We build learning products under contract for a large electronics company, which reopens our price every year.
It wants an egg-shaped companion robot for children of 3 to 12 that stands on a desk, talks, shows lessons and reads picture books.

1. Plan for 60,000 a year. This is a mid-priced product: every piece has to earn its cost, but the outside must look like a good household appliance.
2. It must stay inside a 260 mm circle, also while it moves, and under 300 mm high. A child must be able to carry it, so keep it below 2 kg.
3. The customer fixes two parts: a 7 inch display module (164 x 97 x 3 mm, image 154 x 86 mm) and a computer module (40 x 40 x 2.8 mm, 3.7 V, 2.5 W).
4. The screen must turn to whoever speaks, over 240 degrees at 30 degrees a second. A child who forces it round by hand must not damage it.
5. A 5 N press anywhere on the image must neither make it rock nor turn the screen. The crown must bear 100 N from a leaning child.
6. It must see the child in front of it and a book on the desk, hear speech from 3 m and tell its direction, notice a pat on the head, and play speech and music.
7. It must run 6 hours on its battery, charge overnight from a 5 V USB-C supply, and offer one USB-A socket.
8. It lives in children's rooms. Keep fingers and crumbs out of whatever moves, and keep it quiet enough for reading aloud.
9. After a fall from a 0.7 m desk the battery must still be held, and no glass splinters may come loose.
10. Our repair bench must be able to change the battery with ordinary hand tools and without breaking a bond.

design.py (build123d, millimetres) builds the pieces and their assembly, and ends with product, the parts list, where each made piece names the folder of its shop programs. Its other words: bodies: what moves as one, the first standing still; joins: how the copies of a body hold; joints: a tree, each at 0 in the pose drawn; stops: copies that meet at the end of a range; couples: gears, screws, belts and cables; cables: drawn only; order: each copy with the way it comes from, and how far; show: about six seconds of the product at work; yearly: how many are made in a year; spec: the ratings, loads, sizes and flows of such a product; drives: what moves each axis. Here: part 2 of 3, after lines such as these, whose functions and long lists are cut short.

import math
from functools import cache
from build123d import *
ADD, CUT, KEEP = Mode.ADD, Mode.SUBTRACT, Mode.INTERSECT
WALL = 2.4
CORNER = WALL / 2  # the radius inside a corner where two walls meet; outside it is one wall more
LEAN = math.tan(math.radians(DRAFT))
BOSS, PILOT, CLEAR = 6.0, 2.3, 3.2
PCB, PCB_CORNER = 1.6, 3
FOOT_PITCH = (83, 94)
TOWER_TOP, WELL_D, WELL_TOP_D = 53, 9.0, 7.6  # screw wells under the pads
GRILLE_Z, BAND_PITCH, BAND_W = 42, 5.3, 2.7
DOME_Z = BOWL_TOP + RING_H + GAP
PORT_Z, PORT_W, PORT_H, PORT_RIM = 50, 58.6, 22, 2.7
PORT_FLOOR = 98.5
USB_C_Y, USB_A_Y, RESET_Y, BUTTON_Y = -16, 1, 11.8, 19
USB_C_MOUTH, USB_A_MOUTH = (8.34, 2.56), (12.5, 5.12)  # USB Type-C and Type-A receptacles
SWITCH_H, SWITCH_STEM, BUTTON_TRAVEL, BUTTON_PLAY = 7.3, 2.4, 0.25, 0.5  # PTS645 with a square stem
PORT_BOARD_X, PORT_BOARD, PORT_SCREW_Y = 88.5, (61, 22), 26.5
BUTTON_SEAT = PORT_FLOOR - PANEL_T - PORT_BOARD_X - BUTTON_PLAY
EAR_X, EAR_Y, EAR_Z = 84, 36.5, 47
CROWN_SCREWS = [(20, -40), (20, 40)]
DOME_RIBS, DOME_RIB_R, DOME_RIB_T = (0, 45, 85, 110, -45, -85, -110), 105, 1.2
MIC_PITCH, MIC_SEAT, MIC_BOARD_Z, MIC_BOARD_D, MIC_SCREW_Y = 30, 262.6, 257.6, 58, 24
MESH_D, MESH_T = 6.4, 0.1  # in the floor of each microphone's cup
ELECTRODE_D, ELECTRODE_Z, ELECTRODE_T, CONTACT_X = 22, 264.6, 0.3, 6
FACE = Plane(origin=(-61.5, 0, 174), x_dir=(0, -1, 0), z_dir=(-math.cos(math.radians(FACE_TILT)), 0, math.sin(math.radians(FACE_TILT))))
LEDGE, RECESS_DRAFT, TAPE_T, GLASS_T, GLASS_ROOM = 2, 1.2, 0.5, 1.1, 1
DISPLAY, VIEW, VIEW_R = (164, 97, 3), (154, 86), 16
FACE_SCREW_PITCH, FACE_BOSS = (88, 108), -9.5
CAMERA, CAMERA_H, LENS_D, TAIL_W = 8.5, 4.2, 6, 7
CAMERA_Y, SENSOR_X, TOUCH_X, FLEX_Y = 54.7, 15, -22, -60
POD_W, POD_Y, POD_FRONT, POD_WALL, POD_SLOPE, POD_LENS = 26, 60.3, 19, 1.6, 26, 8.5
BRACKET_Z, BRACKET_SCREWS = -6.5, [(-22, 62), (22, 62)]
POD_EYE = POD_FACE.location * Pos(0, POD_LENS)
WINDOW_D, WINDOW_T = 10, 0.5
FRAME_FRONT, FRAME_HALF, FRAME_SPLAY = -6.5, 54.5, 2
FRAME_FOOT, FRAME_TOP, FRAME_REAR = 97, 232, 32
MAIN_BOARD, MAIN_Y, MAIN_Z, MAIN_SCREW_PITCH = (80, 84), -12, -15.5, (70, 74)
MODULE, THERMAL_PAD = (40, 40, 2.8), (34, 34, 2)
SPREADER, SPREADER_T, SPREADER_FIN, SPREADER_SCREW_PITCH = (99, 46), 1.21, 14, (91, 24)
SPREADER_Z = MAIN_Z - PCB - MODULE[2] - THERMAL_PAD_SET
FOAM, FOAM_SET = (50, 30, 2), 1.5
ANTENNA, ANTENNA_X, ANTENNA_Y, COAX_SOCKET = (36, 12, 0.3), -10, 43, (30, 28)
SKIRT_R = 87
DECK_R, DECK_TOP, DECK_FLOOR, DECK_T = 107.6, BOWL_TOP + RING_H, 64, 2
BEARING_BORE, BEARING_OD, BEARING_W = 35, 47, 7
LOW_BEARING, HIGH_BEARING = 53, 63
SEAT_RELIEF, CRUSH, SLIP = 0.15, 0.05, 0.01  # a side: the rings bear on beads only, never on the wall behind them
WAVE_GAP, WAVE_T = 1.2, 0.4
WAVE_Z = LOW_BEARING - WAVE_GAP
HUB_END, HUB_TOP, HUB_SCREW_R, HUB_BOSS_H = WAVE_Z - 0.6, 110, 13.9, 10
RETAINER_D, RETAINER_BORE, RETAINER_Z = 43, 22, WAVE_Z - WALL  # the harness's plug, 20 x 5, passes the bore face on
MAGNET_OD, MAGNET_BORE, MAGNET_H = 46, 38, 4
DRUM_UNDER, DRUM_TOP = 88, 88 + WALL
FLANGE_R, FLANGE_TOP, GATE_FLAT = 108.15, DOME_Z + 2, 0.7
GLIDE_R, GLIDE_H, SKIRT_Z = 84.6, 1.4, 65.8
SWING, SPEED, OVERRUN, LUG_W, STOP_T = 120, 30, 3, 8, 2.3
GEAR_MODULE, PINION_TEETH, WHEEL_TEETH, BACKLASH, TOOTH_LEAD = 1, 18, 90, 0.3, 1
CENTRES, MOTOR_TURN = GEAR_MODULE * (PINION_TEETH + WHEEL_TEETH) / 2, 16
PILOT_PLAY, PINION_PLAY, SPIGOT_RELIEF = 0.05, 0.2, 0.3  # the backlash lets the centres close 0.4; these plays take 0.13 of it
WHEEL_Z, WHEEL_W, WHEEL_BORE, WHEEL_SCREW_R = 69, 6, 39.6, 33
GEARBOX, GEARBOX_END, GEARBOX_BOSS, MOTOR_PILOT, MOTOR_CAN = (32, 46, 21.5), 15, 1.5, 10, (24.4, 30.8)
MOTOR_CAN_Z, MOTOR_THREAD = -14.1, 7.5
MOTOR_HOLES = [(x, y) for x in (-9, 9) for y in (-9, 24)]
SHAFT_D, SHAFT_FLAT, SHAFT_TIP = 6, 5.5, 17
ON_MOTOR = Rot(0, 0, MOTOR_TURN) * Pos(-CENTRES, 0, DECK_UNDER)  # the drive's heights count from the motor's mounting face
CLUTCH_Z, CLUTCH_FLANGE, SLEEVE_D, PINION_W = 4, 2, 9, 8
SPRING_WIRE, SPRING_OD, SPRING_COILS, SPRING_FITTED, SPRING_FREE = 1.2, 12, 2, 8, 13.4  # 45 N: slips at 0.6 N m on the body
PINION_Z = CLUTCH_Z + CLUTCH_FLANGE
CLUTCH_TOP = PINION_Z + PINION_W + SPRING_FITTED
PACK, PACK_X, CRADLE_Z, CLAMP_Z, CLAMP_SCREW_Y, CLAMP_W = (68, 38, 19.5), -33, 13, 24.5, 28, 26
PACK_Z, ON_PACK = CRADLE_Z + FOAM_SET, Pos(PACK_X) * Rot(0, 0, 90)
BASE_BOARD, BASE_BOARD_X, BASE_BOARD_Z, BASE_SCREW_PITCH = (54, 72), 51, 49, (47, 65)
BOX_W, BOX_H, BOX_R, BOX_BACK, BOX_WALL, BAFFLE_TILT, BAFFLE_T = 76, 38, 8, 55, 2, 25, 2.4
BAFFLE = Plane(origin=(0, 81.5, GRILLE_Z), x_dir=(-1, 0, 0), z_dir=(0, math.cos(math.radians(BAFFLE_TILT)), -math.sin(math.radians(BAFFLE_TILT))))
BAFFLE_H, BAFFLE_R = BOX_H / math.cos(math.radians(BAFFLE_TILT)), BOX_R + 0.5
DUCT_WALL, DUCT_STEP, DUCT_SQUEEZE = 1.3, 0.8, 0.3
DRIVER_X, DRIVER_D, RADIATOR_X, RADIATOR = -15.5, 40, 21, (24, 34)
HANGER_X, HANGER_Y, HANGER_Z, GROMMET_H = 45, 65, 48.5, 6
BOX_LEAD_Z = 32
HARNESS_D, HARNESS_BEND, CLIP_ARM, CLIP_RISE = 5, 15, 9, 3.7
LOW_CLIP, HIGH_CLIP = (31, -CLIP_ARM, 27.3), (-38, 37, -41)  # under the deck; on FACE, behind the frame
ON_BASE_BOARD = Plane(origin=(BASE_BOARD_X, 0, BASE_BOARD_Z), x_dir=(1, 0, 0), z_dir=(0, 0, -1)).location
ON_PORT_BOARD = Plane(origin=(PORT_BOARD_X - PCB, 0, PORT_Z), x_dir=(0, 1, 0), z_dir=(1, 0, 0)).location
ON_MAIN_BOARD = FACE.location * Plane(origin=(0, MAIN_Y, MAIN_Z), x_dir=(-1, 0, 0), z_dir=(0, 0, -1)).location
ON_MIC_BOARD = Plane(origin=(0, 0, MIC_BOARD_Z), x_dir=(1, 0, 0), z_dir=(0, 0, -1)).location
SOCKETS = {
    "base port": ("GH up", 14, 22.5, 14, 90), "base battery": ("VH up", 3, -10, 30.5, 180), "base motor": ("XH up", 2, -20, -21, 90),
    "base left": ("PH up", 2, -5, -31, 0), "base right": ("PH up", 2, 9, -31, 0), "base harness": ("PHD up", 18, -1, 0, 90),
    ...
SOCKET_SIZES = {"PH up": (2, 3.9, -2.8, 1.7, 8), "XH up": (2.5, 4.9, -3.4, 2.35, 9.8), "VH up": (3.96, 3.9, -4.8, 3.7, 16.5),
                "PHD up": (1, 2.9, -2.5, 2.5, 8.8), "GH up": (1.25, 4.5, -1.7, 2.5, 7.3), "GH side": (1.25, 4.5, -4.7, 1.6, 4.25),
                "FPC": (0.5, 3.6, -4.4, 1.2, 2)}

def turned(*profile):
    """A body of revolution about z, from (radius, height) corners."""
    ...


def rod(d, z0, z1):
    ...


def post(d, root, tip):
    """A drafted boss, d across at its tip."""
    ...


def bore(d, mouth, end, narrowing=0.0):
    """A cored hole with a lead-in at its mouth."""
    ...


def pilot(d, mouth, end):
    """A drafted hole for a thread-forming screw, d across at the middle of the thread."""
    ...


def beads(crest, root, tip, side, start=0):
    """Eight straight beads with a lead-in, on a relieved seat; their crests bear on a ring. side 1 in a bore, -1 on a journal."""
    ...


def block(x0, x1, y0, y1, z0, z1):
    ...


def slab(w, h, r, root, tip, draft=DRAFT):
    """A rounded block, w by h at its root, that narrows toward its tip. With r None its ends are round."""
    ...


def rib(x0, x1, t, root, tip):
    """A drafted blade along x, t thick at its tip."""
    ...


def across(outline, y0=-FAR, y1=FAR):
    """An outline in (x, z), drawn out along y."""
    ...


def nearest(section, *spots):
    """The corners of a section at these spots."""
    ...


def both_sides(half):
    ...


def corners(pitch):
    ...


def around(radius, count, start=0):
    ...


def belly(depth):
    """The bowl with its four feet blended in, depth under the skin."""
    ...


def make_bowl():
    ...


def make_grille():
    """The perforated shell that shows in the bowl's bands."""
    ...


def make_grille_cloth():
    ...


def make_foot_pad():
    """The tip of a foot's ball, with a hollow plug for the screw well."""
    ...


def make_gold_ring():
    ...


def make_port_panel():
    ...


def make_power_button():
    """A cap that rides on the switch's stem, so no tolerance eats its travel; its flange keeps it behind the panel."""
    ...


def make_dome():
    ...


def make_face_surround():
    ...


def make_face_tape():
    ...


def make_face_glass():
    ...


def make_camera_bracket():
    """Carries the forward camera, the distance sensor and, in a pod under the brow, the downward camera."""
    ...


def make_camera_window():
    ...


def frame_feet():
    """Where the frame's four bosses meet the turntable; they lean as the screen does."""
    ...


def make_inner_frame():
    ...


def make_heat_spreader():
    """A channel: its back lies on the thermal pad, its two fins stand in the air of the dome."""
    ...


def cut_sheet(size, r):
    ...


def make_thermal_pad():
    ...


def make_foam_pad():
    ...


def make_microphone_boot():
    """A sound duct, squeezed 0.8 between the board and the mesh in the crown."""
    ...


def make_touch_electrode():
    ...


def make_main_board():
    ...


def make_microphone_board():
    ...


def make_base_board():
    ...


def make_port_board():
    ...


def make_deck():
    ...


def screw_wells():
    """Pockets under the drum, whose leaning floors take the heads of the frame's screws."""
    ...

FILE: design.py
def make_turntable():
    hub, shoulder = BEARING_BORE / 2 - SEAT_RELIEF, HIGH_BEARING + BEARING_W  # journal of bearings 6807
    spigot, web = WHEEL_BORE / 2 - SPIGOT_RELIEF, WHEEL_Z + WHEEL_W
    with BuildPart() as table:
        with BuildSketch(Plane.XZ) as section:
            Polygon((FLANGE_R, DOME_Z), (FLANGE_R - 0.05, FLANGE_TOP - 0.5), (FLANGE_R - 0.55, FLANGE_TOP), (SKIRT_R, FLANGE_TOP),
                    (SKIRT_R - 0.3, DRUM_TOP - 2), (SKIRT_R - 2.3, DRUM_TOP), (spigot + 0.2, DRUM_TOP), (spigot - 0.05, HUB_TOP), (hub + 1, HUB_TOP),
                    (hub + 0.3, HUB_TOP - 1), (hub - 0.2, shoulder + 3.5), (hub - 2, shoulder + 1), (hub - 2.25, HUB_END), (hub - 0.5, HUB_END),
                    (hub - 0.2, HUB_END + 0.3), (hub, shoulder), (spigot - 0.3, shoulder), (spigot, web - 2.5), (spigot, web), (spigot + 0.2, DRUM_UNDER),
                    (SKIRT_R - 3.6, DRUM_UNDER), (SKIRT_R - 2.6, DRUM_UNDER - 1), (SKIRT_R - 2.2, SKIRT_Z), (SKIRT_R - 0.1, SKIRT_Z), (SKIRT_R, DOME_Z), align=None)
            fillet(nearest(section, (SKIRT_R, FLANGE_TOP), (spigot, DRUM_TOP), (spigot, DRUM_UNDER)), CORNER)
            fillet(nearest(section, (SKIRT_R, DOME_Z)), CORNER / 2)
        revolve(axis=Axis.Z)
        split(bisect_by=Plane.YZ.offset(GATE_FLAT - FLANGE_R))  # the gate's vestige stands on this flat, clear of the dome
        add(beads(BEARING_BORE / 2 - SLIP, shoulder + 0.5, LOW_BEARING, -1, 15))  # the lower ring slides on these as the wave washer pushes it
        add(beads(BEARING_BORE / 2 + CRUSH, shoulder + 0.5, shoulder - 4.5, -1, 37.5))  # these grip the upper ring, after the teeth have met
        add(beads(WHEEL_BORE / 2 + CRUSH, DRUM_UNDER + 1, web - 2.9, -1, 22.5))  # these centre the gear wheel
        with PolarLocations(HUB_SCREW_R, 3):
            add(post(BOSS - 0.4, HUB_END, HUB_END + HUB_BOSS_H))
            add(pilot(PILOT, HUB_END, HUB_END + HUB_BOSS_H + 1), mode=CUT)
        with PolarLocations(0, 6):  # ribs under the drum, inside the clutch's circle
            add(rib(spigot - 0.5, CENTRES - 8, 1.2, DRUM_UNDER + 1, web + 2.5))
        with PolarLocations(WHEEL_SCREW_R, 3):
            add(post(BOSS, DRUM_UNDER + 1, web))
            add(pilot(PILOT, web, DRUM_UNDER), mode=CUT)
        add(Rot(0, 0, 180) * rib(spigot - 1, spigot + 2, 2, DRUM_UNDER + 1, web - 2.5))  # key for the gear wheel
        add(rib(76, SKIRT_R - 1.5, LUG_W, DRUM_UNDER + 1, SKIRT_Z + 0.4))  # the stop lug is a hollow box
        add(Pos(81.1) * slab(6, LUG_W - 3.8, 0.8, SKIRT_Z, DRUM_UNDER), mode=CUT)
        for turns, reach in (((0, 36, 144, 180, -36, -144), SKIRT_R - 3), ((72, 110, -72, -110), 63.5)):  # gussets; the short ones end on the frame's seats
            slope = across([(0, DRUM_UNDER), (0, HUB_TOP - 1), (spigot + 1, HUB_TOP - 1), (52, FRAME_FOOT - 0.6), (68, FRAME_FOOT - 0.6), (SKIRT_R, DRUM_TOP + 2),
                            (SKIRT_R, DRUM_UNDER)])
            with Locations(*[Rot(0, 0, turn) for turn in turns]):
                add(rib(spigot - 0.8, reach, 1.2, DRUM_TOP - 1, HUB_TOP) & slope)
        with Locations(*[Rot(0, 0, turn) * Pos(DOME_RIB_R + 0.9, y) for turn in DOME_RIBS for y in (-2.1, 2.1)]):  # forks key the dome
            add(slab(4, 2.5, 0, FLANGE_TOP - 0.6, FLANGE_TOP + 4, 4))
        for foot in frame_feet():  # leaning seats for the frame
            under = Pos(foot.position.X - 0.4, foot.position.Y)
            add((under * post(12, DRUM_TOP - 1, FRAME_FOOT)) & (foot * rod(30, -20, 0)))
            add(under * slab(4, 3.1, None, DRUM_UNDER - 1, FRAME_FOOT, 0), mode=CUT)
        add(screw_wells(), mode=CUT)
    return table.part


def toothed(teeth, z, pointed=False):
    """The outline of an involute spur gear, 20 degrees, with a tooth on +x. Pointed: thinner and lower, for the ends that slide into mesh."""
    pitch, thinning = GEAR_MODULE * teeth / 2, BACKLASH + 1.4 * pointed
    base, tip, root = pitch * math.cos(math.radians(20)), pitch + GEAR_MODULE * (0.3 if pointed else 1), pitch - 1.25 * GEAR_MODULE
    involute = lambda r: math.tan(math.acos(min(base / r, 1))) - math.acos(min(base / r, 1))
    half = lambda r: (math.pi * GEAR_MODULE - thinning) / (4 * pitch) + involute(pitch) - involute(r)
    at = lambda r, a: Vector(r * math.cos(a), r * math.sin(a), z)
    low, edges = max(base, root), []
    for k in range(teeth):
        a, step = 2 * math.pi * k / teeth, 2 * math.pi / teeth
        for side in (-1, 1):
            edges.append(Edge.make_three_point_arc(*(at(r, a + side * half(r)) for r in (low, pitch, tip))))
            if root < low:
                edges.append(Edge.make_line(at(root, a + side * half(low)), at(low, a + side * half(low))))
        edges.append(Edge.make_three_point_arc(at(tip, a - half(tip)), at(tip, a), at(tip, a + half(tip))))
        edges.append(Edge.make_three_point_arc(at(root, a + half(low)), at(root, a + step / 2), at(root, a + step - half(low))))
    return Wire(edges)


def gear_blank(teeth, square_end, pointed_end):
    full = pointed_end + math.copysign(TOOTH_LEAD, square_end - pointed_end)
    return Solid.make_loft([toothed(teeth, square_end), toothed(teeth, full), toothed(teeth, pointed_end, True)], ruled=True)


def make_gear_wheel():
    with BuildPart() as wheel:
        add(gear_blank(WHEEL_TEETH, WHEEL_W, 0))
        add(post(GEAR_MODULE * WHEEL_TEETH - 8.2, -0.1, WHEEL_W - 2), mode=CUT)
        add(bore(WHEEL_BORE, WHEEL_W, 0), mode=CUT)
        add(block(-WHEEL_BORE / 2 - 2.3, 0, -1.15, 1.15, 0, WHEEL_W), mode=CUT)  # keyway
        with PolarLocations(WHEEL_SCREW_R, 3):
            Hole(CLEAR / 2 + 0.1)
    return wheel.part


def make_pinion():
    with BuildPart() as pinion:
        add(gear_blank(PINION_TEETH, 0, PINION_W))
        add(bore(SLEEVE_D + PINION_PLAY, 0, PINION_W, 0.07), mode=CUT)  # drafted as the sleeve is
    return pinion.part


def flatted(grow, z0, z1, draft=0):
    """The motor shaft's D section, grown a side at z0."""
    with BuildPart() as shaft:
        with BuildSketch(Plane.XY.offset(z0)):
            Circle(SHAFT_D / 2 + grow)
            with Locations((SHAFT_FLAT + grow, 0)):
                Rectangle(SHAFT_D, SHAFT_D, mode=CUT)
        extrude(amount=z1 - z0, taper=draft)
    return shaft.part


def make_clutch_hub():
    """Slips onto the motor shaft's flat, and a screw into the shaft's end holds it; the spring presses the pinion on its flange."""
    top, floor = CLUTCH_TOP - CLUTCH_Z, SHAFT_TIP - CLUTCH_Z
    with BuildPart() as hub:
        with BuildSketch(Plane.XZ):
            Polygon((0, 0), (7.5, 0), (7.45, CLUTCH_FLANGE), (SLEEVE_D / 2, CLUTCH_FLANGE), (SLEEVE_D / 2 - 0.15, top - 0.4),
                    (SLEEVE_D / 2 - 0.5, top), (0, top), align=None)
        revolve(axis=Axis.Z)
        add(flatted(0.09, 0, floor, 0.55), mode=CUT)  # the screw draws it tight on the shaft's tip
        add(turned((0, 0), (SHAFT_D / 2 + 0.5, 0), (SHAFT_D / 2 - 0.5, 1), (0, 1)), mode=CUT)
        add(bore(3.4, top, floor - 1, 0.06), mode=CUT)
    return hub.part


def make_clutch_spring():
    with BuildPart() as spring:
        with BuildSketch():
            Circle(SPRING_OD / 2)
            Circle(SPRING_OD / 2 - SPRING_WIRE, mode=CUT)
        extrude(amount=SPRING_FITTED)
    return spring.part


def make_glide_pad():
    """Pressed into the deck, and captive under the skirt, which runs 0.4 above it."""
    with BuildPart() as pad:
        with BuildSketch(Plane.XZ):
            Polygon((0, GLIDE_H), (2.8, GLIDE_H), (3.3, GLIDE_H - 0.5), (3.3, 0), (1.545, 0), (1.545, -2.2), (1.2, -2.6), (0, -2.6), align=None)
        revolve(axis=Axis.Z)
    return pad.part


def make_retaining_plate():
    """Centred on the hub's end. Its rim presses the wave washer, its collar carries the angle magnet, its bore is rounded for the harness."""
    hole, cup, collar, low = RETAINER_BORE / 2, BEARING_BORE / 2 - 0.3, MAGNET_BORE / 2 - 0.05, RETAINER_Z - MAGNET_H
    with BuildPart() as plate:
        with BuildSketch(Plane.XZ) as section:
            Polygon((hole, RETAINER_Z), (hole, HUB_END), (cup, HUB_END), (cup + 0.1, WAVE_Z), (RETAINER_D / 2 - 0.05, WAVE_Z), (RETAINER_D / 2, RETAINER_Z),
                    (collar, RETAINER_Z), (collar - 0.05, low + 0.4), (collar - 0.4, low), (collar - 1.5, low), (collar - 1.6, RETAINER_Z), align=None)
            fillet(section.vertices().group_by(Axis.X)[0].sort_by(Axis.Y)[0], 0.8)
        revolve(axis=Axis.Z)
        with PolarLocations(HUB_SCREW_R, 3):
            add(rod(CLEAR - 0.1, RETAINER_Z - 1, WAVE_Z), mode=CUT)
    return plate.part


# ---------------------------------------------------------------- inside the base

def clamp_section(inset):
    top, leg = PACK_Z + PACK[2] + FOAM_SET + 2 - inset, PACK[1] / 2 + 2.5 - inset
    return [(CLAMP_SCREW_Y + 5, CLAMP_Z + 2 - inset), (leg + 0.6, CLAMP_Z + 2 - inset), (leg, top)]


def make_battery_clamp():
    with BuildPart() as clamp:
        with BuildSketch(Plane.YZ) as section:
            Polygon(*both_sides(clamp_section(0)), *both_sides(clamp_section(2))[::-1], align=None)
            fillet(section.vertices().group_by(Axis.Y)[-1], 2.4)
        extrude(amount=CLAMP_W, both=True)
        add(slab(CLAMP_W, 80, 0, CLAMP_Z - 1, CLAMP_Z + 25, 1), mode=KEEP)
        with Locations((0, CLAMP_SCREW_Y), (0, -CLAMP_SCREW_Y)):
            add(rod(CLEAR, CLAMP_Z - 1, CLAMP_Z + 3), mode=CUT)
    return clamp.part


def box_body(inset):
    """The speaker box's body, inset under its skin, drawn along y."""
    with BuildPart() as body:
        add(slab(BOX_W - 2 * inset, BOX_H - 2 * inset, BOX_R - inset, 92, BOX_BACK + inset))
        fillet(body.faces().sort_by(Axis.Z)[0].edges(), 1.5 * BOX_WALL - inset)
    return Plane(origin=(0, 0, GRILLE_Z), x_dir=(-1, 0, 0), z_dir=(0, 1, 0)).location * body.part


def grommet_slots(z0, z1):
    """The two forks open away from each other, so the box can't leave its grommets."""
    return [Pos(side * (HANGER_X + 6.5), HANGER_Y) * slab(20, 7, None, z0, z1, 0) for side in (1, -1)]


def box_ears(low):
    """The two ears, with their roots rounded into a bar that lies just under the box's skin."""
    def plate(back, front, z, high):
        outline = Wire.make_polygon([(x, y, z) for x, y in both_sides([(back, start), (front, 92)])])
        return Solid.extrude(Face(outline), (0, 0, high))

    start, side = BOX_BACK + 1.5 * BOX_WALL, BOX_W / 2 - 0.1
    with BuildPart() as ears:
        wedge = Rot(0, 0, 90) * across([(BOX_BACK, low + 0.1), (95, low - 0.25), (95, low + 2.25), (BOX_BACK, low + 1.9)])
        add(plate(HANGER_X + 6.5, HANGER_X + 7.5, low - 0.25, 2.5) & wedge)
        add(plate(side - LEAN * (92 - start), side, low - 1.5, 4.9))
        fillet([edge for edge in ears.edges(Select.NEW) if start + 1 < edge.center().Y < 91], BOX_WALL / 2)
    return ears.part


def make_speaker_box():
    low = HANGER_Z + 2
    with BuildPart() as box:
        add([box_body(0), box_ears(low)])
        add(grommet_slots(low - 1, low + 3), mode=CUT)
        add(box_body(BOX_WALL), mode=CUT)
        split(bisect_by=BAFFLE, keep=Keep.BOTTOM)
        add(Solid.make_cylinder(1.2, 5, Plane((0, BOX_BACK - 1, BOX_LEAD_Z), z_dir=(0, 1, 0))), mode=CUT)  # the lead is sealed in here
    return box.part


def make_baffle():
    with BuildPart() as baffle:
        add(slab(BOX_W, BAFFLE_H, BAFFLE_R, 0, BAFFLE_T))
        with PolarLocations(BOX_W / 2 - BOX_WALL - 1.1, 2):  # tongues locate it in the box
            add(slab(1.2, 20, 0, 0.5, -1.5))
        with GridLocations(6, BAFFLE_H - 7.6, 1, 2):
            add(Pos(5) * slab(8, 1.2, 0, 0.5, -1.0))
        with Locations((DRIVER_X, 0)):
            add(bore(DRIVER_D - 5, BAFFLE_T, -2), mode=CUT)
        with Locations((RADIATOR_X, 0)):
            add(slab(RADIATOR[0] - 5, RADIATOR[1] - 5, 7, -2, BAFFLE_T + 1, 0), mode=CUT)
    return baffle.part


def duct_flare(grow):
    """Runs out from the baffle's face, level at the top, so that it takes in all the grille's bands."""
    with BuildPart() as flare:
        for out in (0, 20):
            rise = out * math.tan(math.radians(BAFFLE_TILT))
            with BuildSketch(BAFFLE.offset(BAFFLE_T + out)):
                with Locations((0, rise / 2)):
                    RectangleRounded(BOX_W + 2 * grow, BAFFLE_H + rise + 2 * grow, BAFFLE_R + grow)
        loft(ruled=True)
    return flare.part


def make_speaker_duct():
    """A soft sleeve, stretched over the baffle's edge. Its mouth presses on the wall round the grille, so no sound goes into the bowl."""
    with BuildPart() as duct:
        add(duct_flare(DUCT_WALL))
        add(BAFFLE.location * slab(BOX_W + 2 * DUCT_WALL, BAFFLE_H + 2 * DUCT_WALL, BAFFLE_R + DUCT_WALL, 0.5, BAFFLE_T, 0))
        add([duct_flare(-DUCT_STEP), BAFFLE.location * slab(BOX_W - 0.2, BAFFLE_H - 0.2, BAFFLE_R - 0.1, 0, BAFFLE_T, 0)], mode=CUT)
        add(Pos(0, DUCT_SQUEEZE) * belly(WALL), mode=KEEP)
    return duct.part


# ---------------------------------------------------------------- bought parts

def pan_screw(d, length):
    """A pointed tapping screw or, with d 3, an M3 machine screw."""
    head, high, tip, point = {2.9: (5.5, 2.4, 0.29, 2.3), 2.2: (4.2, 1.8, 0.22, 1.8), 3: (5.6, 2.4, 1.15, 0.35)}[d]
    with BuildPart() as screw:
        add(turned((0, -length), (tip, -length), (d / 2, point - length), (d / 2, 0), (head / 2, 0), (head / 2, 0.58 * high), (0.33 * head, high), (0, high)))
        with PolarLocations(0, 2, 0, 180):
            add(block(-0.26 * head, 0.26 * head, -0.06 * head, 0.06 * head, 0.45 * high, high), mode=CUT)
    return screw.part


def washer(inner, outer, t):
    return turned((inner / 2, 0), (outer / 2, 0), (outer / 2, t), (inner / 2, t))


def make_motor():
    """JGY-370: origin on the shaft, in the mounting face; the can lies along +y."""
    (width, length, high), (can, can_length) = GEARBOX, MOTOR_CAN
    with BuildPart() as motor:
        add(Pos(0, length / 2 - GEARBOX_END) * slab(width, length, 2.5, -GEARBOX_BOSS - high, -GEARBOX_BOSS, 0))
        with Locations(Pos(0, length - GEARBOX_END, MOTOR_CAN_Z) * Rot(-90, 0, 0)):
            add([rod(can, 0, can_length), rod(6.5, can_length, can_length + 1.6)])
        add(rod(MOTOR_PILOT, -GEARBOX_BOSS, DECK_T - 0.2))
        with Locations(*MOTOR_HOLES):
            add(rod(7, -GEARBOX_BOSS, 0))
            add(rod(3, -MOTOR_THREAD, 0), mode=CUT)
        add(rod(SHAFT_D + 0.1, -8, DECK_T), mode=CUT)
    return motor.part


def make_motor_shaft():
    with BuildPart() as shaft:
        add([rod(SHAFT_D, -8, CLUTCH_Z - 0.5), flatted(0, CLUTCH_Z - 0.5, SHAFT_TIP)])
        add(rod(3, SHAFT_TIP - MOTOR_THREAD, SHAFT_TIP), mode=CUT)
    return shaft.part


def make_wave_washer():
    """Three waves, drawn 0.1 into what it presses on each side."""
    swing, inner, outer = (WAVE_GAP + 0.2 - WAVE_T) / 2, BEARING_BORE / 2 + 0.2, BEARING_BORE / 2 + 2.6
    rims = [Edge.make_spline([(r * math.cos(a), r * math.sin(a), (WAVE_GAP + side * WAVE_T) / 2 + swing * math.cos(3 * a))
                              for a in (k * math.pi / 18 for k in range(36))], periodic=True)
            for r, side in ((inner, -1), (outer, -1), (outer, 1), (inner, 1))]
    return Solid(Shell([Face.make_surface_from_curves(a, b) for a, b in zip(rims, rims[1:] + rims[:1])])).fix()


def make_electrode_contact():
    """A spring probe, 7.5 high when free and pressed in 0.8 by the electrode."""
    high = ELECTRODE_Z - ELECTRODE_T - MIC_BOARD_Z
    return turned((0, 0), (1, 0), (1, 0.4), (0.75, 0.4), (0.75, 5.6), (0.45, 5.6), (0.45, high - 0.3), (0.2, high), (0, high))


def make_microphone_mesh():
    """Damps the ringing of a microphone's duct, and keeps dust out of it."""
    with BuildPart() as mesh:
        with BuildSketch():
            Circle(MESH_D / 2)
        extrude(amount=MESH_T)
    return mesh.part


def make_battery():
    with BuildPart() as pack:
        with BuildSketch(Plane.YZ):
            with Locations((0, PACK[2] / 2)):
                RectangleRounded(PACK[1], PACK[2], 9)
        extrude(amount=PACK[0] / 2, both=True)
    return pack.part


def make_speaker():
    r = DRIVER_D / 2
    return turned((0, 0.6), (4, 0.2), (6, -2), (r - 5, 0.8), (r - 3.5, 1.8), (r - 2, 0.8), (r - 1.8, 2), (r, 2), (r, 0), (r - 2.8, 0), (r - 2.8, -2.5),
                  (10, -8), (9, -8), (9, -15), (0, -15))


def make_passive_radiator():
    with BuildPart() as radiator:
        add([slab(*RADIATOR, 9.5, 0, 1, 0), slab(RADIATOR[0] - 5, RADIATOR[1] - 5, 7, 1, 2.2, 20)])
        add(slab(RADIATOR[0] - 9, RADIATOR[1] - 9, 5, 1.4, 3, 0), mode=CUT)
    return radiator.part


def make_grommet():
    return turned((2.4, 0), (5, 0), (5, 2), (3.5, 2), (3.5, 4), (5, 4), (5, GROMMET_H), (2.4, GROMMET_H))


def make_cable_clip():
    """P-clip: its screw is on the z axis, the cable runs along x."""
    with BuildPart() as clip:
        with BuildSketch(Plane.YZ):
            Polygon((-4, 0), (CLIP_ARM, 0), (CLIP_ARM, 2.4), (-4, 2.4), align=None)
            with Locations((CLIP_ARM, CLIP_RISE)):
                Circle(CLIP_RISE + 0.1)
                Circle(HARNESS_D / 2 - 0.1, mode=CUT)
        extrude(amount=4, both=True)
        Hole(CLEAR / 2)
    return clip.part


def make_power_switch():
    with BuildPart() as switch:
        add(block(-3, 3, -3, 3, 0, 3.5))
        add([rod(4.4, 2.2 - BUTTON_TRAVEL, 3), rod(3.6, 2.5, 4)], mode=CUT)
    return switch.part


def make_switch_plunger():
    with BuildPart() as plunger:
        add([rod(4.2, 2.2, 3), rod(3.5, 2.5, 4.8), slab(SWITCH_STEM, SWITCH_STEM, 0, 4.5, SWITCH_H, 0)])
    return plunger.part


def make_usb_c_socket():
    high = PORT_FLOOR - PORT_BOARD_X - 0.2
    with BuildPart() as socket:
        add(slab(USB_C_MOUTH[0] + 0.6, USB_C_MOUTH[1] + 0.6, None, 0, high, 0))
        add(slab(*USB_C_MOUTH, None, high - 6.2, high, 0), mode=CUT)
        add(slab(6.7, 0.7, 0.2, 1, high - 1.7, 0))
    return socket.part


def make_usb_a_socket():
    high = PORT_FLOOR - PORT_BOARD_X - 0.2
    with BuildPart() as socket:
        add(slab(USB_A_MOUTH[0] + 0.6, USB_A_MOUTH[1] + 0.6, 0.5, 0, high, 0))
        add(slab(*USB_A_MOUTH, 0.2, high - 8.6, high, 0), mode=CUT)
        add(block(-5.5, 5.5, 0.1, 1.95, 1, high - 0.4))
        with Locations(*[(x, 0) for x in (-3.5, -1, 1, 3.5)]):
            add(block(-0.5, 0.5, -0.4, 0.2, 1, high - 1.5))
    return socket.part


def make_camera():
    """z = 0 is the shoulder under the lens barrel."""
    with BuildPart() as camera:
        add([slab(CAMERA, CAMERA, 0.5, -CAMERA_H, 0, 0), rod(LENS_D, 0, 0.9)])
        add(post(2.4, 1, 0.6), mode=CUT)
    return camera.part


def make_distance_sensor():
    with BuildPart() as sensor:
        add([slab(CAMERA, CAMERA, 0.5, -CAMERA_H, -CAMERA_H + 1.6, 0), slab(4.4, 3, 0.3, -CAMERA_H + 1.6, 0, 0)])
    return sensor.part


@cache
def socket(kind, poles):
    """A board socket with its keyed plug in it."""
    pitch, more, y0, y1, high = SOCKET_SIZES[kind]
    half = ((poles - 1) * pitch + more) / 2
    with BuildPart() as mated:
        add(block(-half, half, y0, y1, 0, high))
        with GridLocations(2 * half, 1, 2, 1):
            add(block(-0.8, 0.8, y0, y1, high - 2, high) if "up" in kind else block(-0.8, 0.8, y0, y0 + 1.6, 0, high), mode=CUT)
    return mated.part


def socket_place(name):
    board = {"base": ON_BASE_BOARD, "main": ON_MAIN_BOARD, "crown": ON_MIC_BOARD, "port": ON_PORT_BOARD}[name.split()[0]]
    _, _, x, y, turn = SOCKETS[name]
    return board * (Pos(x, y) * Rot(0, 180, 0) if name == "port lead" else Pos(x, y, PCB)) * Rot(0, 0, turn)


def sockets(kind, poles):
    return [socket_place(name) * socket(kind, poles) for name, row in SOCKETS.items() if row[:2] == (kind, poles)]


def mouth(name, way=1, aside=0):
    """Where a lead leaves its plug, aside from its middle, and the way it leaves (or, with way -1, arrives)."""
    _, _, y0, y1, high = SOCKET_SIZES[SOCKETS[name][0]]
    upright, place = "up" in SOCKETS[name][0], socket_place(name)
    at = (place * (Pos(aside, (y0 + y1) / 2, high) if upright else Pos(aside, y0, high / 2))).position
    out = (place * (Pos(0, 0, way) if upright else Pos(0, -way))).position - place.position
    return ["base" if name.split()[0] in ("base", "port") else "head", list(at), list(out)]


def on_face(at, way, plane=FACE.location):
    return ["head", list((plane * Pos(*at)).position), list((plane * Pos(*way)).position - plane.position)]


def copies(name, count):
    return [f"{name}-{k + 1}" for k in range(count)]


UP, DOWN = [0, 0, 1], [0, 0, -1]
OUT, IN = list(FACE.z_dir), list(-FACE.z_dir)
FLIP = Rot(180, 0, 0)
SIDES = [Rot(0, 0, 0), Rot(0, 0, 180)]
ON_SPREADER = FACE.location * Pos(0, MAIN_Y, SPREADER_Z) * Rot(0, 180, 0)
ON_SWITCH = ON_PORT_BOARD * Pos(BUTTON_Y, 0, PCB)
HANGERS = [(-HANGER_X, HANGER_Y), (HANGER_X, HANGER_Y), (HANGER_X, -HANGER_Y), (-HANGER_X, -HANGER_Y)]
ON_HIGH_CLIP = FACE.location * Plane(origin=HIGH_CLIP, x_dir=(0, 1, 0), z_dir=(0, 0, -1)).location

if __name__ == "__main__":
    screw, small = pan_screw(2.9, 9.5), pan_screw(2.2, 6.5)
    grille, cloth, pad, foam, boot = make_grille(), make_grille_cloth(), make_foot_pad(), make_foam_pad(), make_microphone_boot()
    box, baffle, speaker, radiator, grommet = make_speaker_box(), make_baffle(), make_speaker(), make_passive_radiator(), make_grommet()
    glide, clip, camera, antenna, mesh = make_glide_pad(), make_cable_clip(), make_camera(), cut_sheet(ANTENNA, 1), make_microphone_mesh()
    duct, motor_screw, plain_washer, face = make_speaker_duct(), pan_screw(3, 8), washer(3.2, 7, 0.5), FACE.location
    outer_ring, inner_ring = washer(41.2, BEARING_OD, BEARING_W), washer(BEARING_BORE, 41, BEARING_W)
    assembly = Compound(children=[
        Location() * make_bowl(),  # Bowl-1
        *[side * grille for side in SIDES],  # Grille
        *[side * cloth for side in SIDES],  # Grille cloth
        *[Pos(x, y) * pad for x, y in corners(FOOT_PITCH)],  # Foot pad
        *[Pos(x, y, TOWER_TOP - 2) * FLIP * screw for x, y in corners(FOOT_PITCH)],  # Bowl screw
        Location() * make_gold_ring(),  # Gold ring-1
        Location() * make_port_panel(),  # Port panel-1
        *[Pos(EAR_X, y, EAR_Z + 2) * screw for y in (-EAR_Y, EAR_Y)],  # Panel screw
        ON_PORT_BOARD * make_port_board(),  # Port board-1
        *[ON_PORT_BOARD * Pos(y) * FLIP * small for y in (-PORT_SCREW_Y, PORT_SCREW_Y)],  # Port board screw
        ON_PORT_BOARD * Pos(USB_C_Y, 0, PCB) * make_usb_c_socket(),  # USB C socket-1

        ON_PORT_BOARD * Pos(USB_A_Y, 0, PCB) * make_usb_a_socket(),  # USB A socket-1
        ON_SWITCH * make_power_switch(),  # Power switch-1
        ON_SWITCH * make_switch_plunger(),  # Switch plunger-1
        ON_SWITCH * Pos(0, 0, BUTTON_SEAT) * make_power_button(),  # Power button-1
        ON_PACK * Pos(0, 0, PACK_Z) * make_battery(),  # Battery-1
        *[ON_PACK * Pos(0, 0, z - 0.25) * foam for z in (CRADLE_Z, PACK_Z + PACK[2])],  # Foam pad
        *[face * Pos(x, y, FRAME_FRONT - 0.25) * foam for x, y in corners((53, 56))],  # Foam pad
        ON_PACK * make_battery_clamp(),  # Battery clamp-1
        *[ON_PACK * Pos(0, y, CLAMP_Z + 2) * screw for y in (-CLAMP_SCREW_Y, CLAMP_SCREW_Y)],  # Clamp screw
        Location() * make_deck(),  # Deck-1
        *[Pos(x, y, DECK_FLOOR) * glide for x, y in around(GLIDE_R, 6, 30)],  # Glide pad
        *[Pos(0, 0, z) * outer_ring for z in (LOW_BEARING, HIGH_BEARING)],  # Bearing outer ring
        *[Pos(0, 0, z) * inner_ring for z in (LOW_BEARING, HIGH_BEARING)],  # Bearing inner ring
        ON_MOTOR * make_motor(),  # Motor-1
        ON_MOTOR * make_motor_shaft(),  # Motor shaft-1
        *[ON_MOTOR * Pos(x, y, DECK_T) * motor_screw for x, y in MOTOR_HOLES],  # Motor screw
        ON_MOTOR * Pos(0, 0, CLUTCH_Z) * make_clutch_hub(),  # Clutch hub-1
        ON_MOTOR * Pos(0, 0, PINION_Z) * Rot(0, 0, 180 / PINION_TEETH) * make_pinion(),  # Pinion-1
        ON_MOTOR * Pos(0, 0, PINION_Z + PINION_W) * make_clutch_spring(),  # Clutch spring-1
        ON_MOTOR * Pos(0, 0, CLUTCH_TOP) * washer(3.2, 12, 1),  # Clutch washer-1
        ON_MOTOR * Pos(0, 0, CLUTCH_TOP + 1) * pan_screw(3, 12),  # Clutch screw-1
        ON_BASE_BOARD * make_base_board(),  # Base board-1
        *[ON_BASE_BOARD * Pos(x, y, PCB) * small for x, y in corners(BASE_SCREW_PITCH)],  # Base board screw
        *[side * box for side in SIDES],  # Speaker box
        *[side * BAFFLE.location * baffle for side in SIDES],  # Baffle
        *[side * BAFFLE.location * Pos(DRIVER_X, 0, BAFFLE_T) * speaker for side in SIDES],  # Speaker
        *[side * BAFFLE.location * Pos(RADIATOR_X, 0, BAFFLE_T) * radiator for side in SIDES],  # Passive radiator
        *[side * duct for side in SIDES],  # Speaker duct
        *[Pos(x, y, HANGER_Z) * grommet for x, y in HANGERS],  # Grommet
        *[Pos(x, y, HANGER_Z - 0.5) * plain_washer for x, y in HANGERS],  # Speaker washer
        *[Pos(x, y, HANGER_Z - 0.5) * FLIP * small for x, y in HANGERS],  # Speaker screw
        *[place * clip for place in (Pos(LOW_CLIP) * Rot(0, 180, 0), ON_HIGH_CLIP)],  # Cable clip
        *[place * Pos(0, 0, 2.4) * screw for place in (Pos(LOW_CLIP) * FLIP, ON_HIGH_CLIP)],  # Clip screw
        Location() * make_turntable(),  # Turntable-1
        Pos(0, 0, WAVE_Z) * make_wave_washer(),  # Wave washer-1
        Location() * make_retaining_plate(),  # Retaining plate-1
        *[Pos(x, y, RETAINER_Z) * FLIP * screw for x, y in around(HUB_SCREW_R, 3)],  # Hub screw
        Pos(0, 0, RETAINER_Z - MAGNET_H) * washer(MAGNET_BORE, MAGNET_OD, MAGNET_H),  # Angle magnet-1
        Pos(0, 0, WHEEL_Z) * make_gear_wheel(),  # Gear wheel-1
        *[Pos(x, y, WHEEL_Z + WHEEL_W - 2) * FLIP * screw for x, y in around(WHEEL_SCREW_R, 3)],  # Wheel screw
        face * make_inner_frame(),  # Inner frame-1
        *[foot * Pos(0, 0, -WALL) * FLIP * screw for foot in frame_feet()],  # Frame screw
        ON_MAIN_BOARD * make_main_board(),  # Main board-1
        *[ON_MAIN_BOARD * Pos(x, y, PCB) * small for x, y in corners(MAIN_SCREW_PITCH)],  # Main board screw
        ON_MAIN_BOARD * Pos(0, 0, PCB) * cut_sheet(MODULE, 0.5),  # Computer module-1
        ON_SPREADER * Pos(0, 0, -THERMAL_PAD[2]) * make_thermal_pad(),  # Thermal pad-1
        ON_SPREADER * make_heat_spreader(),  # Heat spreader-1
        *[ON_SPREADER * Pos(x, y, SPREADER_T) * small for x, y in corners(SPREADER_SCREW_PITCH)],  # Spreader screw
        *[Pos(ANTENNA_X, y, FRAME_TOP) * antenna for y in (-ANTENNA_Y, ANTENNA_Y)],  # Antenna
        Location() * make_dome(),  # Dome-1
        *[Pos(x, y, FRAME_TOP - WALL) * FLIP * screw for x, y in CROWN_SCREWS],  # Dome screw
        Pos(0, 0, ELECTRODE_Z - ELECTRODE_T) * make_touch_electrode(),  # Touch electrode-1
        *[Pos(x, y, MIC_SEAT - MESH_T) * mesh for x, y in corners((MIC_PITCH, MIC_PITCH))],  # Microphone mesh
        *[Pos(x, y, MIC_BOARD_Z - 0.35) * boot for x, y in corners((MIC_PITCH, MIC_PITCH))],  # Microphone boot
        ON_MIC_BOARD * make_microphone_board(),  # Microphone board-1
        Pos(CONTACT_X, 0, MIC_BOARD_Z) * make_electrode_contact(),  # Electrode contact-1
        *[ON_MIC_BOARD * Pos(0, y, PCB) * small for y in (-MIC_SCREW_Y, MIC_SCREW_Y)],  # Microphone board screw
        face * make_face_surround(),  # Face surround-1
        *[face * Pos(x, y, FACE_BOSS - WALL) * FLIP * screw for x, y in corners(FACE_SCREW_PITCH)],  # Face screw
        face * Pos(0, 0, -LEDGE - DISPLAY[2]) * cut_sheet(DISPLAY, 2),  # Display-1
        face * make_face_tape(),  # Face tape-1
        face * Pos(0, 0, TAPE_T) * make_face_glass(),  # Face glass-1
        face * make_camera_bracket(),  # Camera bracket-1
        *[face * Pos(x, y, BRACKET_Z - POD_WALL) * FLIP * small for x, y in BRACKET_SCREWS],  # Bracket screw
        face * Pos(0, CAMERA_Y, BRACKET_Z + CAMERA_H) * camera,  # Forward camera-1
        face * POD_EYE * Pos(0, 0, -POD_WALL) * camera,  # Brow camera-1
        face * POD_EYE * Pos(0, 0, -WINDOW_T) * make_camera_window(),  # Camera window-1
        face * Pos(SENSOR_X, CAMERA_Y, BRACKET_Z + CAMERA_H) * make_distance_sensor(),  # Distance sensor-1
        *sockets("GH up", 14),  # Port lead socket-1
        *sockets("GH side", 14),  # Port lead side socket-1
        *sockets("VH up", 3),  # Battery socket-1
        *sockets("XH up", 2),  # Motor socket-1
        *sockets("PH up", 2),  # Speaker socket
        *sockets("PHD up", 18),  # Harness socket
        *sockets("FPC", 30),  # Display socket-1
        *sockets("FPC", 6),  # Small flex socket
        *sockets("FPC", 18),  # Camera socket
        *sockets("GH side", 8),  # Crown lead side socket-1
        *sockets("GH up", 8),  # Crown lead socket-1
    ])

WHITE, BLACK = "#f6f6f6 plastic", "#141416 plastic"
MADE = {
    "Bowl": ("ABS", WHITE), "Grille": ("ABS", WHITE), "Grille cloth": ("fabric", "black fabric"), "Foot pad": ("silicone", "#747474 rubber"),
    "Gold ring": ("ABS", "#d2b08c paint"), "Port panel": ("ABS", WHITE), "Power button": ("ABS", WHITE), "Port board": ("FR4", "green plastic"),
    "Foam pad": ("foam", "dark grey foam"), "Battery clamp": ("ABS", BLACK), "Deck": ("PC-ABS", WHITE), "Glide pad": ("acetal (POM)", "white plastic"),
    "Speaker duct": ("silicone", "black rubber"), "Retaining plate": ("PC-ABS", BLACK), "Clutch hub": ("acetal (POM)", BLACK),
    "Pinion": ("PA6", "#ece6d2 plastic"), "Gear wheel": ("acetal (POM)", "white plastic"), "Clutch spring": ("spring steel", "steel"),
    "Base board": ("FR4", "green plastic"), "Speaker box": ("ABS", BLACK), "Baffle": ("ABS", BLACK), "Turntable": ("PC-ABS", BLACK),
    "Inner frame": ("PC-ABS", "#3a3c40 plastic"), "Main board": ("FR4", "green plastic"), "Thermal pad": ("silicone", "#8fb2d6 rubber"),
    "Heat spreader": ("aluminium 5052-H32", "aluminium"), "Dome": ("ABS", WHITE), "Touch electrode": ("copper", "nickel"),
    "Microphone boot": ("silicone", "black rubber"), "Microphone board": ("FR4", "green plastic"), "Face surround": ("ABS", WHITE),
    "Face tape": ("foam", "black foam"), "Camera bracket": ("PC", BLACK), "Camera window": ("PC", "clear")}
SCREWS = {"Bowl": 4, "Panel": 2, "Clamp": 2, "Clip": 2, "Hub": 3, "Wheel": 3, "Frame": 4, "Dome": 2, "Face": 4}
SMALL_SCREWS = {"Port board": 2, "Base board": 4, "Speaker": 4, "Main board": 4, "Spreader": 4, "Microphone board": 2, "Bracket": 2}
MOTOR = "worm gear motor JGY-370, self-locking, 6 V, 150:1, 40 rpm, 0.2 N m, 6 mm D shaft tapped M3, lead with XH plug"
BEARING = "ball bearing 6807-ZZ, 35 x 47 x 7"
SWITCH = "tactile switch PTS645, 6 x 6 x 7.3, square stem, 0.25 mm, 2.5 N"
BOUGHT = {
    "Motor": (MOTOR, "steel", "zinc steel", 152), "Motor shaft": (MOTOR, "steel", "steel", 6),
    "Bearing outer ring": (BEARING, "steel", "steel", 17), "Bearing inner ring": (BEARING, "steel", "steel", 11),
    "Wave washer": ("wave washer 35.4 x 40.2 x 0.4, three waves, 3 mm free, 60 N at 1.2 mm", "spring steel", "steel", 0.9),
    "Angle magnet": ("bonded NdFeB sensor ring 46 x 38 x 4, magnetised across its diameter", "steel", "#303032 paint", 12),
    "Electrode contact": ("surface-mount spring probe 2 x 7.5, 1.4 mm stroke, 0.6 N", "brass", "gold", 0.1),
    "Microphone mesh": ("acoustic mesh disc 6.4 x 0.1, 260 rayl, on a self-adhesive ring with a 1.5 mm opening", "fabric", "black fabric", 0.01),
    "Power switch": (SWITCH, "PA6", BLACK, 0.3), "Switch plunger": (SWITCH, "PA6", BLACK, 0.1),
    "USB C socket": ("USB Type-C receptacle, upright, 5 V 3 A", "steel", "nickel", 1),
    "USB A socket": ("USB Type-A receptacle, upright, short body", "steel", "nickel", 2),
    "Battery": ("lithium-ion pack 1S2P 18650, 3.7 V 7000 mAh, with 8 A protection circuit and thermistor", "PVC", "#2a62b8 plastic", 104),
    "Clutch washer": ("penny washer 3.2 x 12 x 1", "steel", "zinc steel", 0.8),
    "Speaker": ("loudspeaker 40 mm, 4 ohm 3 W", "steel", "#2b2b2d plastic", 30),
    "Passive radiator": ("passive radiator 24 x 34", "rubber", "black rubber", 5),
    "Grommet": ("rubber grommet 4.8 x 7 x 2", "rubber", "black rubber", 0.3),
    "Cable clip": ("nylon P-clip for 5 mm cable", "PA6", "white plastic", 0.4),
    "Computer module": ("smart module, 2 GB + 32 GB, dual-band wireless, 3.7 V 2.5 W", "steel", "nickel", 11),
    "Antenna": ("flex antenna 2.4 / 5 GHz, self-adhesive, with coaxial lead", "PET", BLACK, 0.6),
    "Display": ("7 inch LCD module 1024 x 600, 164 x 97 x 3, 1.2 W", "glass", "#10141c plastic", 95),
    "Face glass": ("chemically toughened cover glass 1.1 mm, ground to outline, with touch layer and anti-shatter film", "glass", "#0a0a0c plastic", 62),
    "Forward camera": ("camera module 5 MP, 8.5 x 8.5, for 2.8, 1.8 and 1.2 V", "PC", BLACK, 0.6),
    "Brow camera": ("wide-angle camera module 8 MP, 8.5 x 8.5, for 2.8, 1.8 and 1.2 V", "PC", BLACK, 0.6),
    "Distance sensor": ("infrared distance sensor module", "FR4", BLACK, 0.4)}
PLUGS = {"Port lead socket": "JST GH 14-pole top-entry", "Port lead side socket": "JST GH 14-pole side-entry", "Battery socket": "JST VH 3-pole top-entry",
         "Motor socket": "JST XH 2-pole top-entry", "Speaker socket": "JST PH 2-pole top-entry", "Harness socket": "JST PHD 18-pole top-entry",
         "Display socket": "FH12 30-pole flex", "Small flex socket": "FH12 6-pole flex", "Camera socket": "FH12 18-pole flex",
         "Crown lead side socket": "JST GH 8-pole side-entry", "Crown lead socket": "JST GH 8-pole top-entry"}
PORT_PARTS = ["USB C socket-1", "USB A socket-1", "Power switch-1"]
BASE_PARTS = ["Port lead socket-1", "Battery socket-1", "Motor socket-1", *copies("Speaker socket", 2), "Harness socket-1"]
MAIN_PARTS = ["Computer module-1", "Harness socket-2", "Display socket-1", *copies("Small flex socket", 2), *copies("Camera socket", 2),
              "Crown lead side socket-1"]


def bought(name, **more):
    what, material, finish, grams = BOUGHT[name]
    return {"bought": what, "material": material, "finish": finish, "grams": grams, **more}


def tapped(x, y, z):
    return {"male": False, "d": 3, "pitch": 0.5, "from": [x, y, z], "to": [x, y, z - MOTOR_THREAD]}


def screws(name):
    return copies(f"{name} screw", {**SCREWS, **SMALL_SCREWS, "Motor": len(MOTOR_HOLES)}[name])


def put(what, way=None, travel=30):
    return {"put": [what] if isinstance(what, str) else what, **({"from": way, "travel": travel} if way else {})}


def speaker_steps(k):
    side = 1 if k == 1 else -1
    front = [0, side * BAFFLE.z_dir.Y, BAFFLE.z_dir.Z]
    return [put(f"Speaker box-{k}"), put(f"Baffle-{k}", front), put([f"Speaker-{k}", f"Passive radiator-{k}"], front), put(f"Speaker duct-{k}", front),
            put(f"Grommet-{2 * k - 1}", [-side, 0, 0]), put(f"Grommet-{2 * k}", [side, 0, 0])]


def speaker_lead(side, name, *way):
    start = list((SIDES[side < 0] * BAFFLE.location * Pos(DRIVER_X + 12, -5, -3.5)).position)
    return {"d": 2, "finish": "red plastic", "through": [
        ["base", start, [-0.3 * side, -side, -0.4]], ["base", [0, side * 59, BOX_LEAD_Z], [0, -side, 0]], ["base", [0, side * 52, BOX_LEAD_Z], [0, -side, 0]],
        ["base", [14, side * 40, 29], [1, 0, 0]], *way, mouth(name, -1)]}


def battery_wire(pin, colour):
    """It runs across the bowl's floor, long enough to be plugged before the bowl is closed."""
    aside = 2.2 * pin
    return {"d": 1.8, "finish": f"{colour} plastic", "through": [
        ["base", [PACK_X + 6 + aside, PACK[0] / 2, PACK_Z + 15.5], [0, 1, 0]], ["base", [-14, 46 - aside, 26], [1, 0, -0.5]],
        ["base", [10 - aside, 24, 14], [0, -1, -0.1]], ["base", [12 - aside, -10, 13], [0.2, -1, 0]], ["base", [28, -30 - aside, 16], [1, 0, 0.2]],
        mouth("base battery", -1, 3.96 * pin)]}


def motor_wire(pin, colour):
    end, aside = ON_MOTOR * Pos(0, GEARBOX[1] - GEARBOX_END + MOTOR_CAN[1], MOTOR_CAN_Z + 8 * pin), 0.8 * pin
    return {"d": 1.3, "finish": f"{colour} plastic", "through": [
        ["base", list(end.position), list((end * Pos(0, 1)).position - end.position)], ["base", [-62, 55, 46 + 3 * pin], [1, 0, 0]],
        ["base", [-51.5, 44, 45 + aside], [0.2, -1, 0]], ["base", [-38, 33, 44 + aside], [1, 0, 0]], ["base", [0, 31, 40 + aside], [1, -0.2, -0.3]],
        ["base", [23, 22 - 1.25 * pin, 30], [1, -0.1, 0]], mouth("base motor", -1, 1.25 * pin)]}


def flex(*through):
    return {"d": 0.3, "finish": "#c8791e plastic", "through": list(through)}


EYE_AXIS = (FACE.location * POD_EYE * Pos(0, 0, 1)).position - (FACE.location * POD_EYE).position
ROTOR = ["Motor shaft-1", "Clutch hub-1", "Pinion-1", "Clutch spring-1", "Clutch washer-1", "Clutch screw-1"]

product = {
    "name": "Egg-shaped learning robot",
    "yearly": 60000,
    "pieces": {
        **{name: {"folder": name.lower().replace(" ", "_"), "material": material, "finish": finish} for name, (material, finish) in MADE.items()},
        **{name: bought(name) for name in BOUGHT},
        "Motor": bought("Motor", threads=[tapped(x, y, 0) for x, y in MOTOR_HOLES]),
        "Motor shaft": bought("Motor shaft", threads=[tapped(0, 0, SHAFT_TIP)]),
        "Wave washer": bought("Wave washer", flexible=True),
        **{name: {"bought": f"{what} connector, mated", "material": "PA6", "finish": "#efe9d8 plastic", "grams": 0.7} for name, what in PLUGS.items()},
        **{f"{name} screw": {"bought": "TAPPING 2.9x9.5"} for name in SCREWS},
        **{f"{name} screw": {"bought": "TAPPING 2.2x6.5"} for name in SMALL_SCREWS},
        "Motor screw": {"bought": "ISO7045 M3x8"},
        "Clutch screw": {"bought": "ISO7045 M3x12 with nylon locking patch"},  # DIN 267-28: the slipping clutch drags its washer both ways
        "Speaker washer": {"bought": "ISO7089 M3"}},
    "bodies": {
        "base": ["Bowl-1"],
        "head": ["Turntable-1", *copies("Bearing inner ring", 2), "Wave washer-1", "Retaining plate-1", "Angle magnet-1", "Gear wheel-1", "Inner frame-1",
                 "Main board-1", *MAIN_PARTS, "Thermal pad-1", "Electrode contact-1",
                 "Heat spreader-1", *copies("Antenna", 2), "Dome-1", "Touch electrode-1", *copies("Microphone boot", 4), "Microphone board-1",
                 *copies("Microphone mesh", 4), "Crown lead socket-1", "Face surround-1", "Display-1", "Face tape-1", "Face glass-1", "Camera bracket-1",
                 "Forward camera-1", "Brow camera-1", "Camera window-1", "Distance sensor-1", *copies("Foam pad", 6)[2:], "Cable clip-2", "Clip screw-2",
                 *(s for name in ("Hub", "Wheel", "Frame", "Dome", "Face", "Main board", "Spreader", "Microphone board", "Bracket") for s in screws(name))],
        "rotor": ROTOR,
        "button": ["Power button-1", "Switch plunger-1"]},
    "joins": [
        *([f"{a}-{k}", f"{b}-{k}", how] for k in (1, 2) for a, b, how in (
            ("Grille cloth", "Grille", "glue"), ("Baffle", "Speaker box", "glue"), ("Speaker", "Baffle", "glue"), ("Passive radiator", "Baffle", "glue"),
            ("Speaker duct", "Baffle", "press"))),
        *([copy, base, how] for base, how, some in (
            ("Bowl-1", "glue", copies("Grille", 2)), ("Bowl-1", "press", copies("Foot pad", 4)), ("Deck-1", "press", copies("Glide pad", 6)),
            ("Battery-1", "glue", copies("Foam pad", 2)), ("Inner frame-1", "glue", copies("Foam pad", 6)[2:] + copies("Antenna", 2)),
            ("Port board-1", "solder", PORT_PARTS + ["Port lead side socket-1"]), ("Base board-1", "solder", BASE_PARTS),
            ("Main board-1", "solder", MAIN_PARTS), ("Microphone board-1", "solder", ["Crown lead socket-1", "Electrode contact-1"]),
            ("Face surround-1", "glue", ["Face tape-1"]), ("Face tape-1", "glue", ["Face glass-1"]),
            ("Dome-1", "glue", ["Touch electrode-1", *copies("Microphone mesh", 4)]),
            ("Camera bracket-1", "glue", ["Forward camera-1", "Brow camera-1", "Camera window-1", "Distance sensor-1"]),
            ("Heat spreader-1", "glue", ["Thermal pad-1"]), ("Retaining plate-1", "glue", ["Angle magnet-1"]),
            ("Switch plunger-1", "press", ["Power button-1"])) for copy in some)],
    "joints": [
        {"name": "swivel", "type": "hinge", "on": "base", "moves": "head", "at": [0, 0, DECK_TOP], "axis": UP, "range": [-SWING, SWING]},
        {"name": "motor", "type": "hinge", "on": "base", "moves": "rotor", "at": list(ON_MOTOR.position), "axis": UP},
        {"name": "power", "type": "slide", "on": "base", "moves": "button", "at": [PORT_FLOOR, BUTTON_Y, PORT_Z], "axis": [-1, 0, 0],
         "range": [0, BUTTON_TRAVEL]}],
    "stops": [{"joint": "power", "at": end, "between": ["Switch plunger-1", "Power switch-1"]} for end in (0, BUTTON_TRAVEL)],
    "couples": [{"follows": "motor", "drive": "swivel", "ratio": -WHEEL_TEETH / PINION_TEETH, "between": ["Pinion-1", "Gear wheel-1"]}],
    # On 5 V the gearmotor gives 0.1 N m at 28 rpm: through 5:1 that is 0.45 N m at 33 degrees a second. The clutch slips at 0.6 N m, well under
    # what the gearbox bears. Turning asks 0.05 N m. The worm holds without current against the 0.37 N m of a 5 N touch at the screen's edge.
    "drives": [{"joint": "swivel", "by": ["Motor-1", "Motor shaft-1"], "rated": 0.45, "peak": 0.6, "speed": SPEED, "brake": False}],
    # Rails: VBUS 5 V 1.8 A from the USB-C socket through a 3 A fuse and three 1 A contacts to the BQ24190 on the base board, which limits that
    #   current (less from a weak source), charges with what the robot leaves, in 5 hours when it is off, and lets the pack make up the rest;
    #   VSYS 3.2 to 4.35 V 6 A from that charger, joined inside it to the pack (10 A plug, 7 A fuse) without a break when the lead is pulled;
    #   +5V 3 A from the base board's TPS61022: amplifiers 1.4 A, USB-A 0.5 A, motor 0.25 A (1.1 A as it starts). With all of them and the head
    #   (1.7 A on two 3 A contacts each way) a 3.4 V pack gives 5.2 A;
    #   VBAT 3.66 to 4.35 V 2 A from the main board's TPS61022, for the module, the 111 mA backlight driver, +3V3 and the cameras' 2.8, 1.8 and 1.2 V.
    # Motor: DRV8837 (1.8 A) on the base board, two motor wires; its inputs come from the module through the harness.
    # Swivel angle: a TLV493D on the base board reads the ring magnet on the hub, so it is known at power-up and after the clutch has slipped.
    #   It shares the harness's I2C pair with the fuel gauge and the charger, which wakes the module to show charging, full or a fault on the screen.
    # Speakers: a MAX98357A and a twin lead each; the sound crosses the swivel as I2S, and the module shuts them down between phrases.
    # Display, touch layer, cameras, distance sensor: flex cables to the main board. Microphones and touch area: crown lead.
    # Power and reset switches: port lead and harness to the module. There is no stop button, brake or fan;
    #   when the module is off or in reset, the 5 V converter and +3V3 are off, and the motor's driver sleeps.
    # The harness, loose fine-stranded cores in a braid, twists over the 195 mm between its clips.
    # Port lead, battery wires and crown lead have slack, so that they are plugged with the shells apart.
    "cables": [
        {"d": HARNESS_D, "finish": "black fabric", "through": [
            mouth("base harness"), *(["base", [x, 0, LOW_CLIP[2] - CLIP_RISE], [-1, 0, 0]] for x in (LOW_CLIP[0] + 4, HARNESS_BEND)),
            ["base", [0, 0, LOW_CLIP[2] - CLIP_RISE + HARNESS_BEND], UP], ["head", [0, 0, HUB_TOP], UP], ["head", [-10, 16, 152], [-0.15, 0.6, 1]],
            *(on_face((x, CLIP_ARM, CLIP_RISE), (1, 0, 0), ON_HIGH_CLIP) for x in (-4, 4)),
            ["head", [12, 30, 211], [1, 0, 0]], ["head", [31, 31, 190], DOWN], ["head", [16, 31, 140], [-0.8, 0, -1]], ["head", [-26, 23, 122], [-1, -0.1, 0]],
            mouth("main harness", -1)]},
        {"d": 3.2, "finish": "black fabric", "through": [
            mouth("port lead"), ["base", [77, -3, 25], [-0.5, 1, -0.2]], ["base", [72, 12, 23], [-0.4, 1, -0.2]], ["base", [61, 20, 20], [-1, 0, -0.3]],
            ["base", [49, 8, 17], [-0.1, -1, 0]], ["base", [47, -12, 17], [0, -1, 0]], ["base", [59, -25, 20], [1, 0, 0.4]], mouth("base port", -1)]},
        battery_wire(-1, "black"), battery_wire(0, "white"), battery_wire(1, "red"),
        motor_wire(-1, "black"), motor_wire(1, "red"),
        speaker_lead(1, "base right", ["base", [50, 33, 29], [1, -0.1, 0]]),
        speaker_lead(-1, "base left", ["base", [24, -20, 33], [0, 1, 0]], ["base", [24, 8, 32], [0.2, 1, -0.3]], ["base", [37, 28, 25], [1, 0.5, 0.1]]),
        {"d": 2.4, "finish": "black fabric", "through": [
            mouth("main crown"), ["head", [-18, -18, 212], [1, 0.2, 0]], ["head", [20, -10, 188], [1, 0.2, -0.2]], ["head", [36, 0, 201], [0, 0.3, 1]],
            ["head", [20, 6, 215], [-1, 0, 0]], ["head", [-2, 3, 219], [-1, -0.1, 0.4]], mouth("crown lead", -1)]},
        *({"d": 1.1, "finish": "black plastic", "through": [
            ["head", [ANTENNA_X, side * (ANTENNA_Y - 6), FRAME_TOP + 0.8], [0, -side, 0]], ["head", [ANTENNA_X, side * 29, FRAME_TOP + 1], [0, -side, 0]],
            ["head", [ANTENNA_X, side * 24, FRAME_TOP - 6], DOWN], on_face((-side * COAX_SOCKET[0], 24, -27), (0, -1, 0.3)),
            on_face((-side * COAX_SOCKET[0], MAIN_Y + COAX_SOCKET[1], MAIN_Z - PCB), (0, 0, 1))]} for side in (1, -1)),
        flex(on_face((0, -DISPLAY[1] / 2, -4), (0, -1, 0)), on_face((0, FLEX_Y - 1, -10), (0, 0, -1)), mouth("main display", -1)),
        flex(on_face((TOUCH_X, FLEX_Y, TAPE_T), (0, 0, -1)), on_face((TOUCH_X, FLEX_Y, -11), (0, 0, -1)), mouth("main touch", -1)),
        *(flex(on_face((x, CAMERA_Y - CAMERA / 2, BRACKET_Z + 0.3), (0, -1, 0)), on_face((x, CAMERA_Y - CAMERA / 2 - 1.1, BRACKET_Z - 3), (0, 0, -1)),
               on_face((x - 1, 43, -16), (0, -1, -0.3)), mouth(name, -1)) for x, name in ((0, "main front camera"), (SENSOR_X, "main sensor"))),
        flex(on_face((0, -CAMERA / 2, -POD_WALL - 3), (0, -1, 0), FACE.location * POD_EYE), on_face((-4, 66, -10), (-0.3, 0, -1)),
             on_face((-16, 50, -19), (-0.4, -1, 0)), mouth("main brow camera", -1))],
    "order": [
        {"group": "port board", "steps": [
            put("Port board-1"), put([*PORT_PARTS, "Switch plunger-1"], [1, 0, 0]), put("Port lead side socket-1", [-1, 0, 0]), put("Power button-1", [1, 0, 0])]},
        {"group": "port", "steps": [put("Port panel-1"), put("@port board", [-1, 0, 0]), put(screws("Port board"), [-1, 0, 0])]},
        {"group": "bowl", "steps": [
            put("Bowl-1"), *({"put": [f"{name}-{k}"], "path": [[0, -side * 8, 3], [0, 0, 60]]} for k, side in ((1, 1), (2, -1)) for name in ("Grille", "Grille cloth")),
            {"put": ["@port"], "path": [[-22, 0, 0], [0, 0, 50]]}, put(screws("Panel"), UP), put("Foam pad-1", UP, 70), put("Battery-1", UP, 70),
            put("Foam pad-2", UP, 50), put("Battery clamp-1", UP, 60), put(screws("Clamp"), UP, 60)]},
        *({"group": f"speaker {k}", "steps": speaker_steps(k)} for k in (1, 2)),
        {"group": "base board", "steps": [put("Base board-1"), put(BASE_PARTS, DOWN)]},
        {"group": "main board", "steps": [put("Main board-1"), put(MAIN_PARTS, IN)]},
        {"group": "microphone board", "steps": [put("Microphone board-1"), put("Crown lead socket-1", DOWN), put("Electrode contact-1", UP)]},
        {"group": "frame", "steps": [
            put("Inner frame-1"), put("@main board", IN, 110), put(screws("Main board"), IN, 110), put("Thermal pad-1", IN, 110),
            put("Heat spreader-1", IN, 110), put(screws("Spreader"), IN, 110), put(copies("Antenna", 2), UP), put(copies("Foam pad", 6)[2:], OUT),
            put("Cable clip-2", IN, 60), put("Clip screw-2", IN, 60)]},
        {"group": "cameras", "steps": [
            put("Camera bracket-1"), put(["Forward camera-1", "Distance sensor-1"], OUT), put("Brow camera-1", list(-EYE_AXIS)),
            put("Camera window-1", list(EYE_AXIS))]},
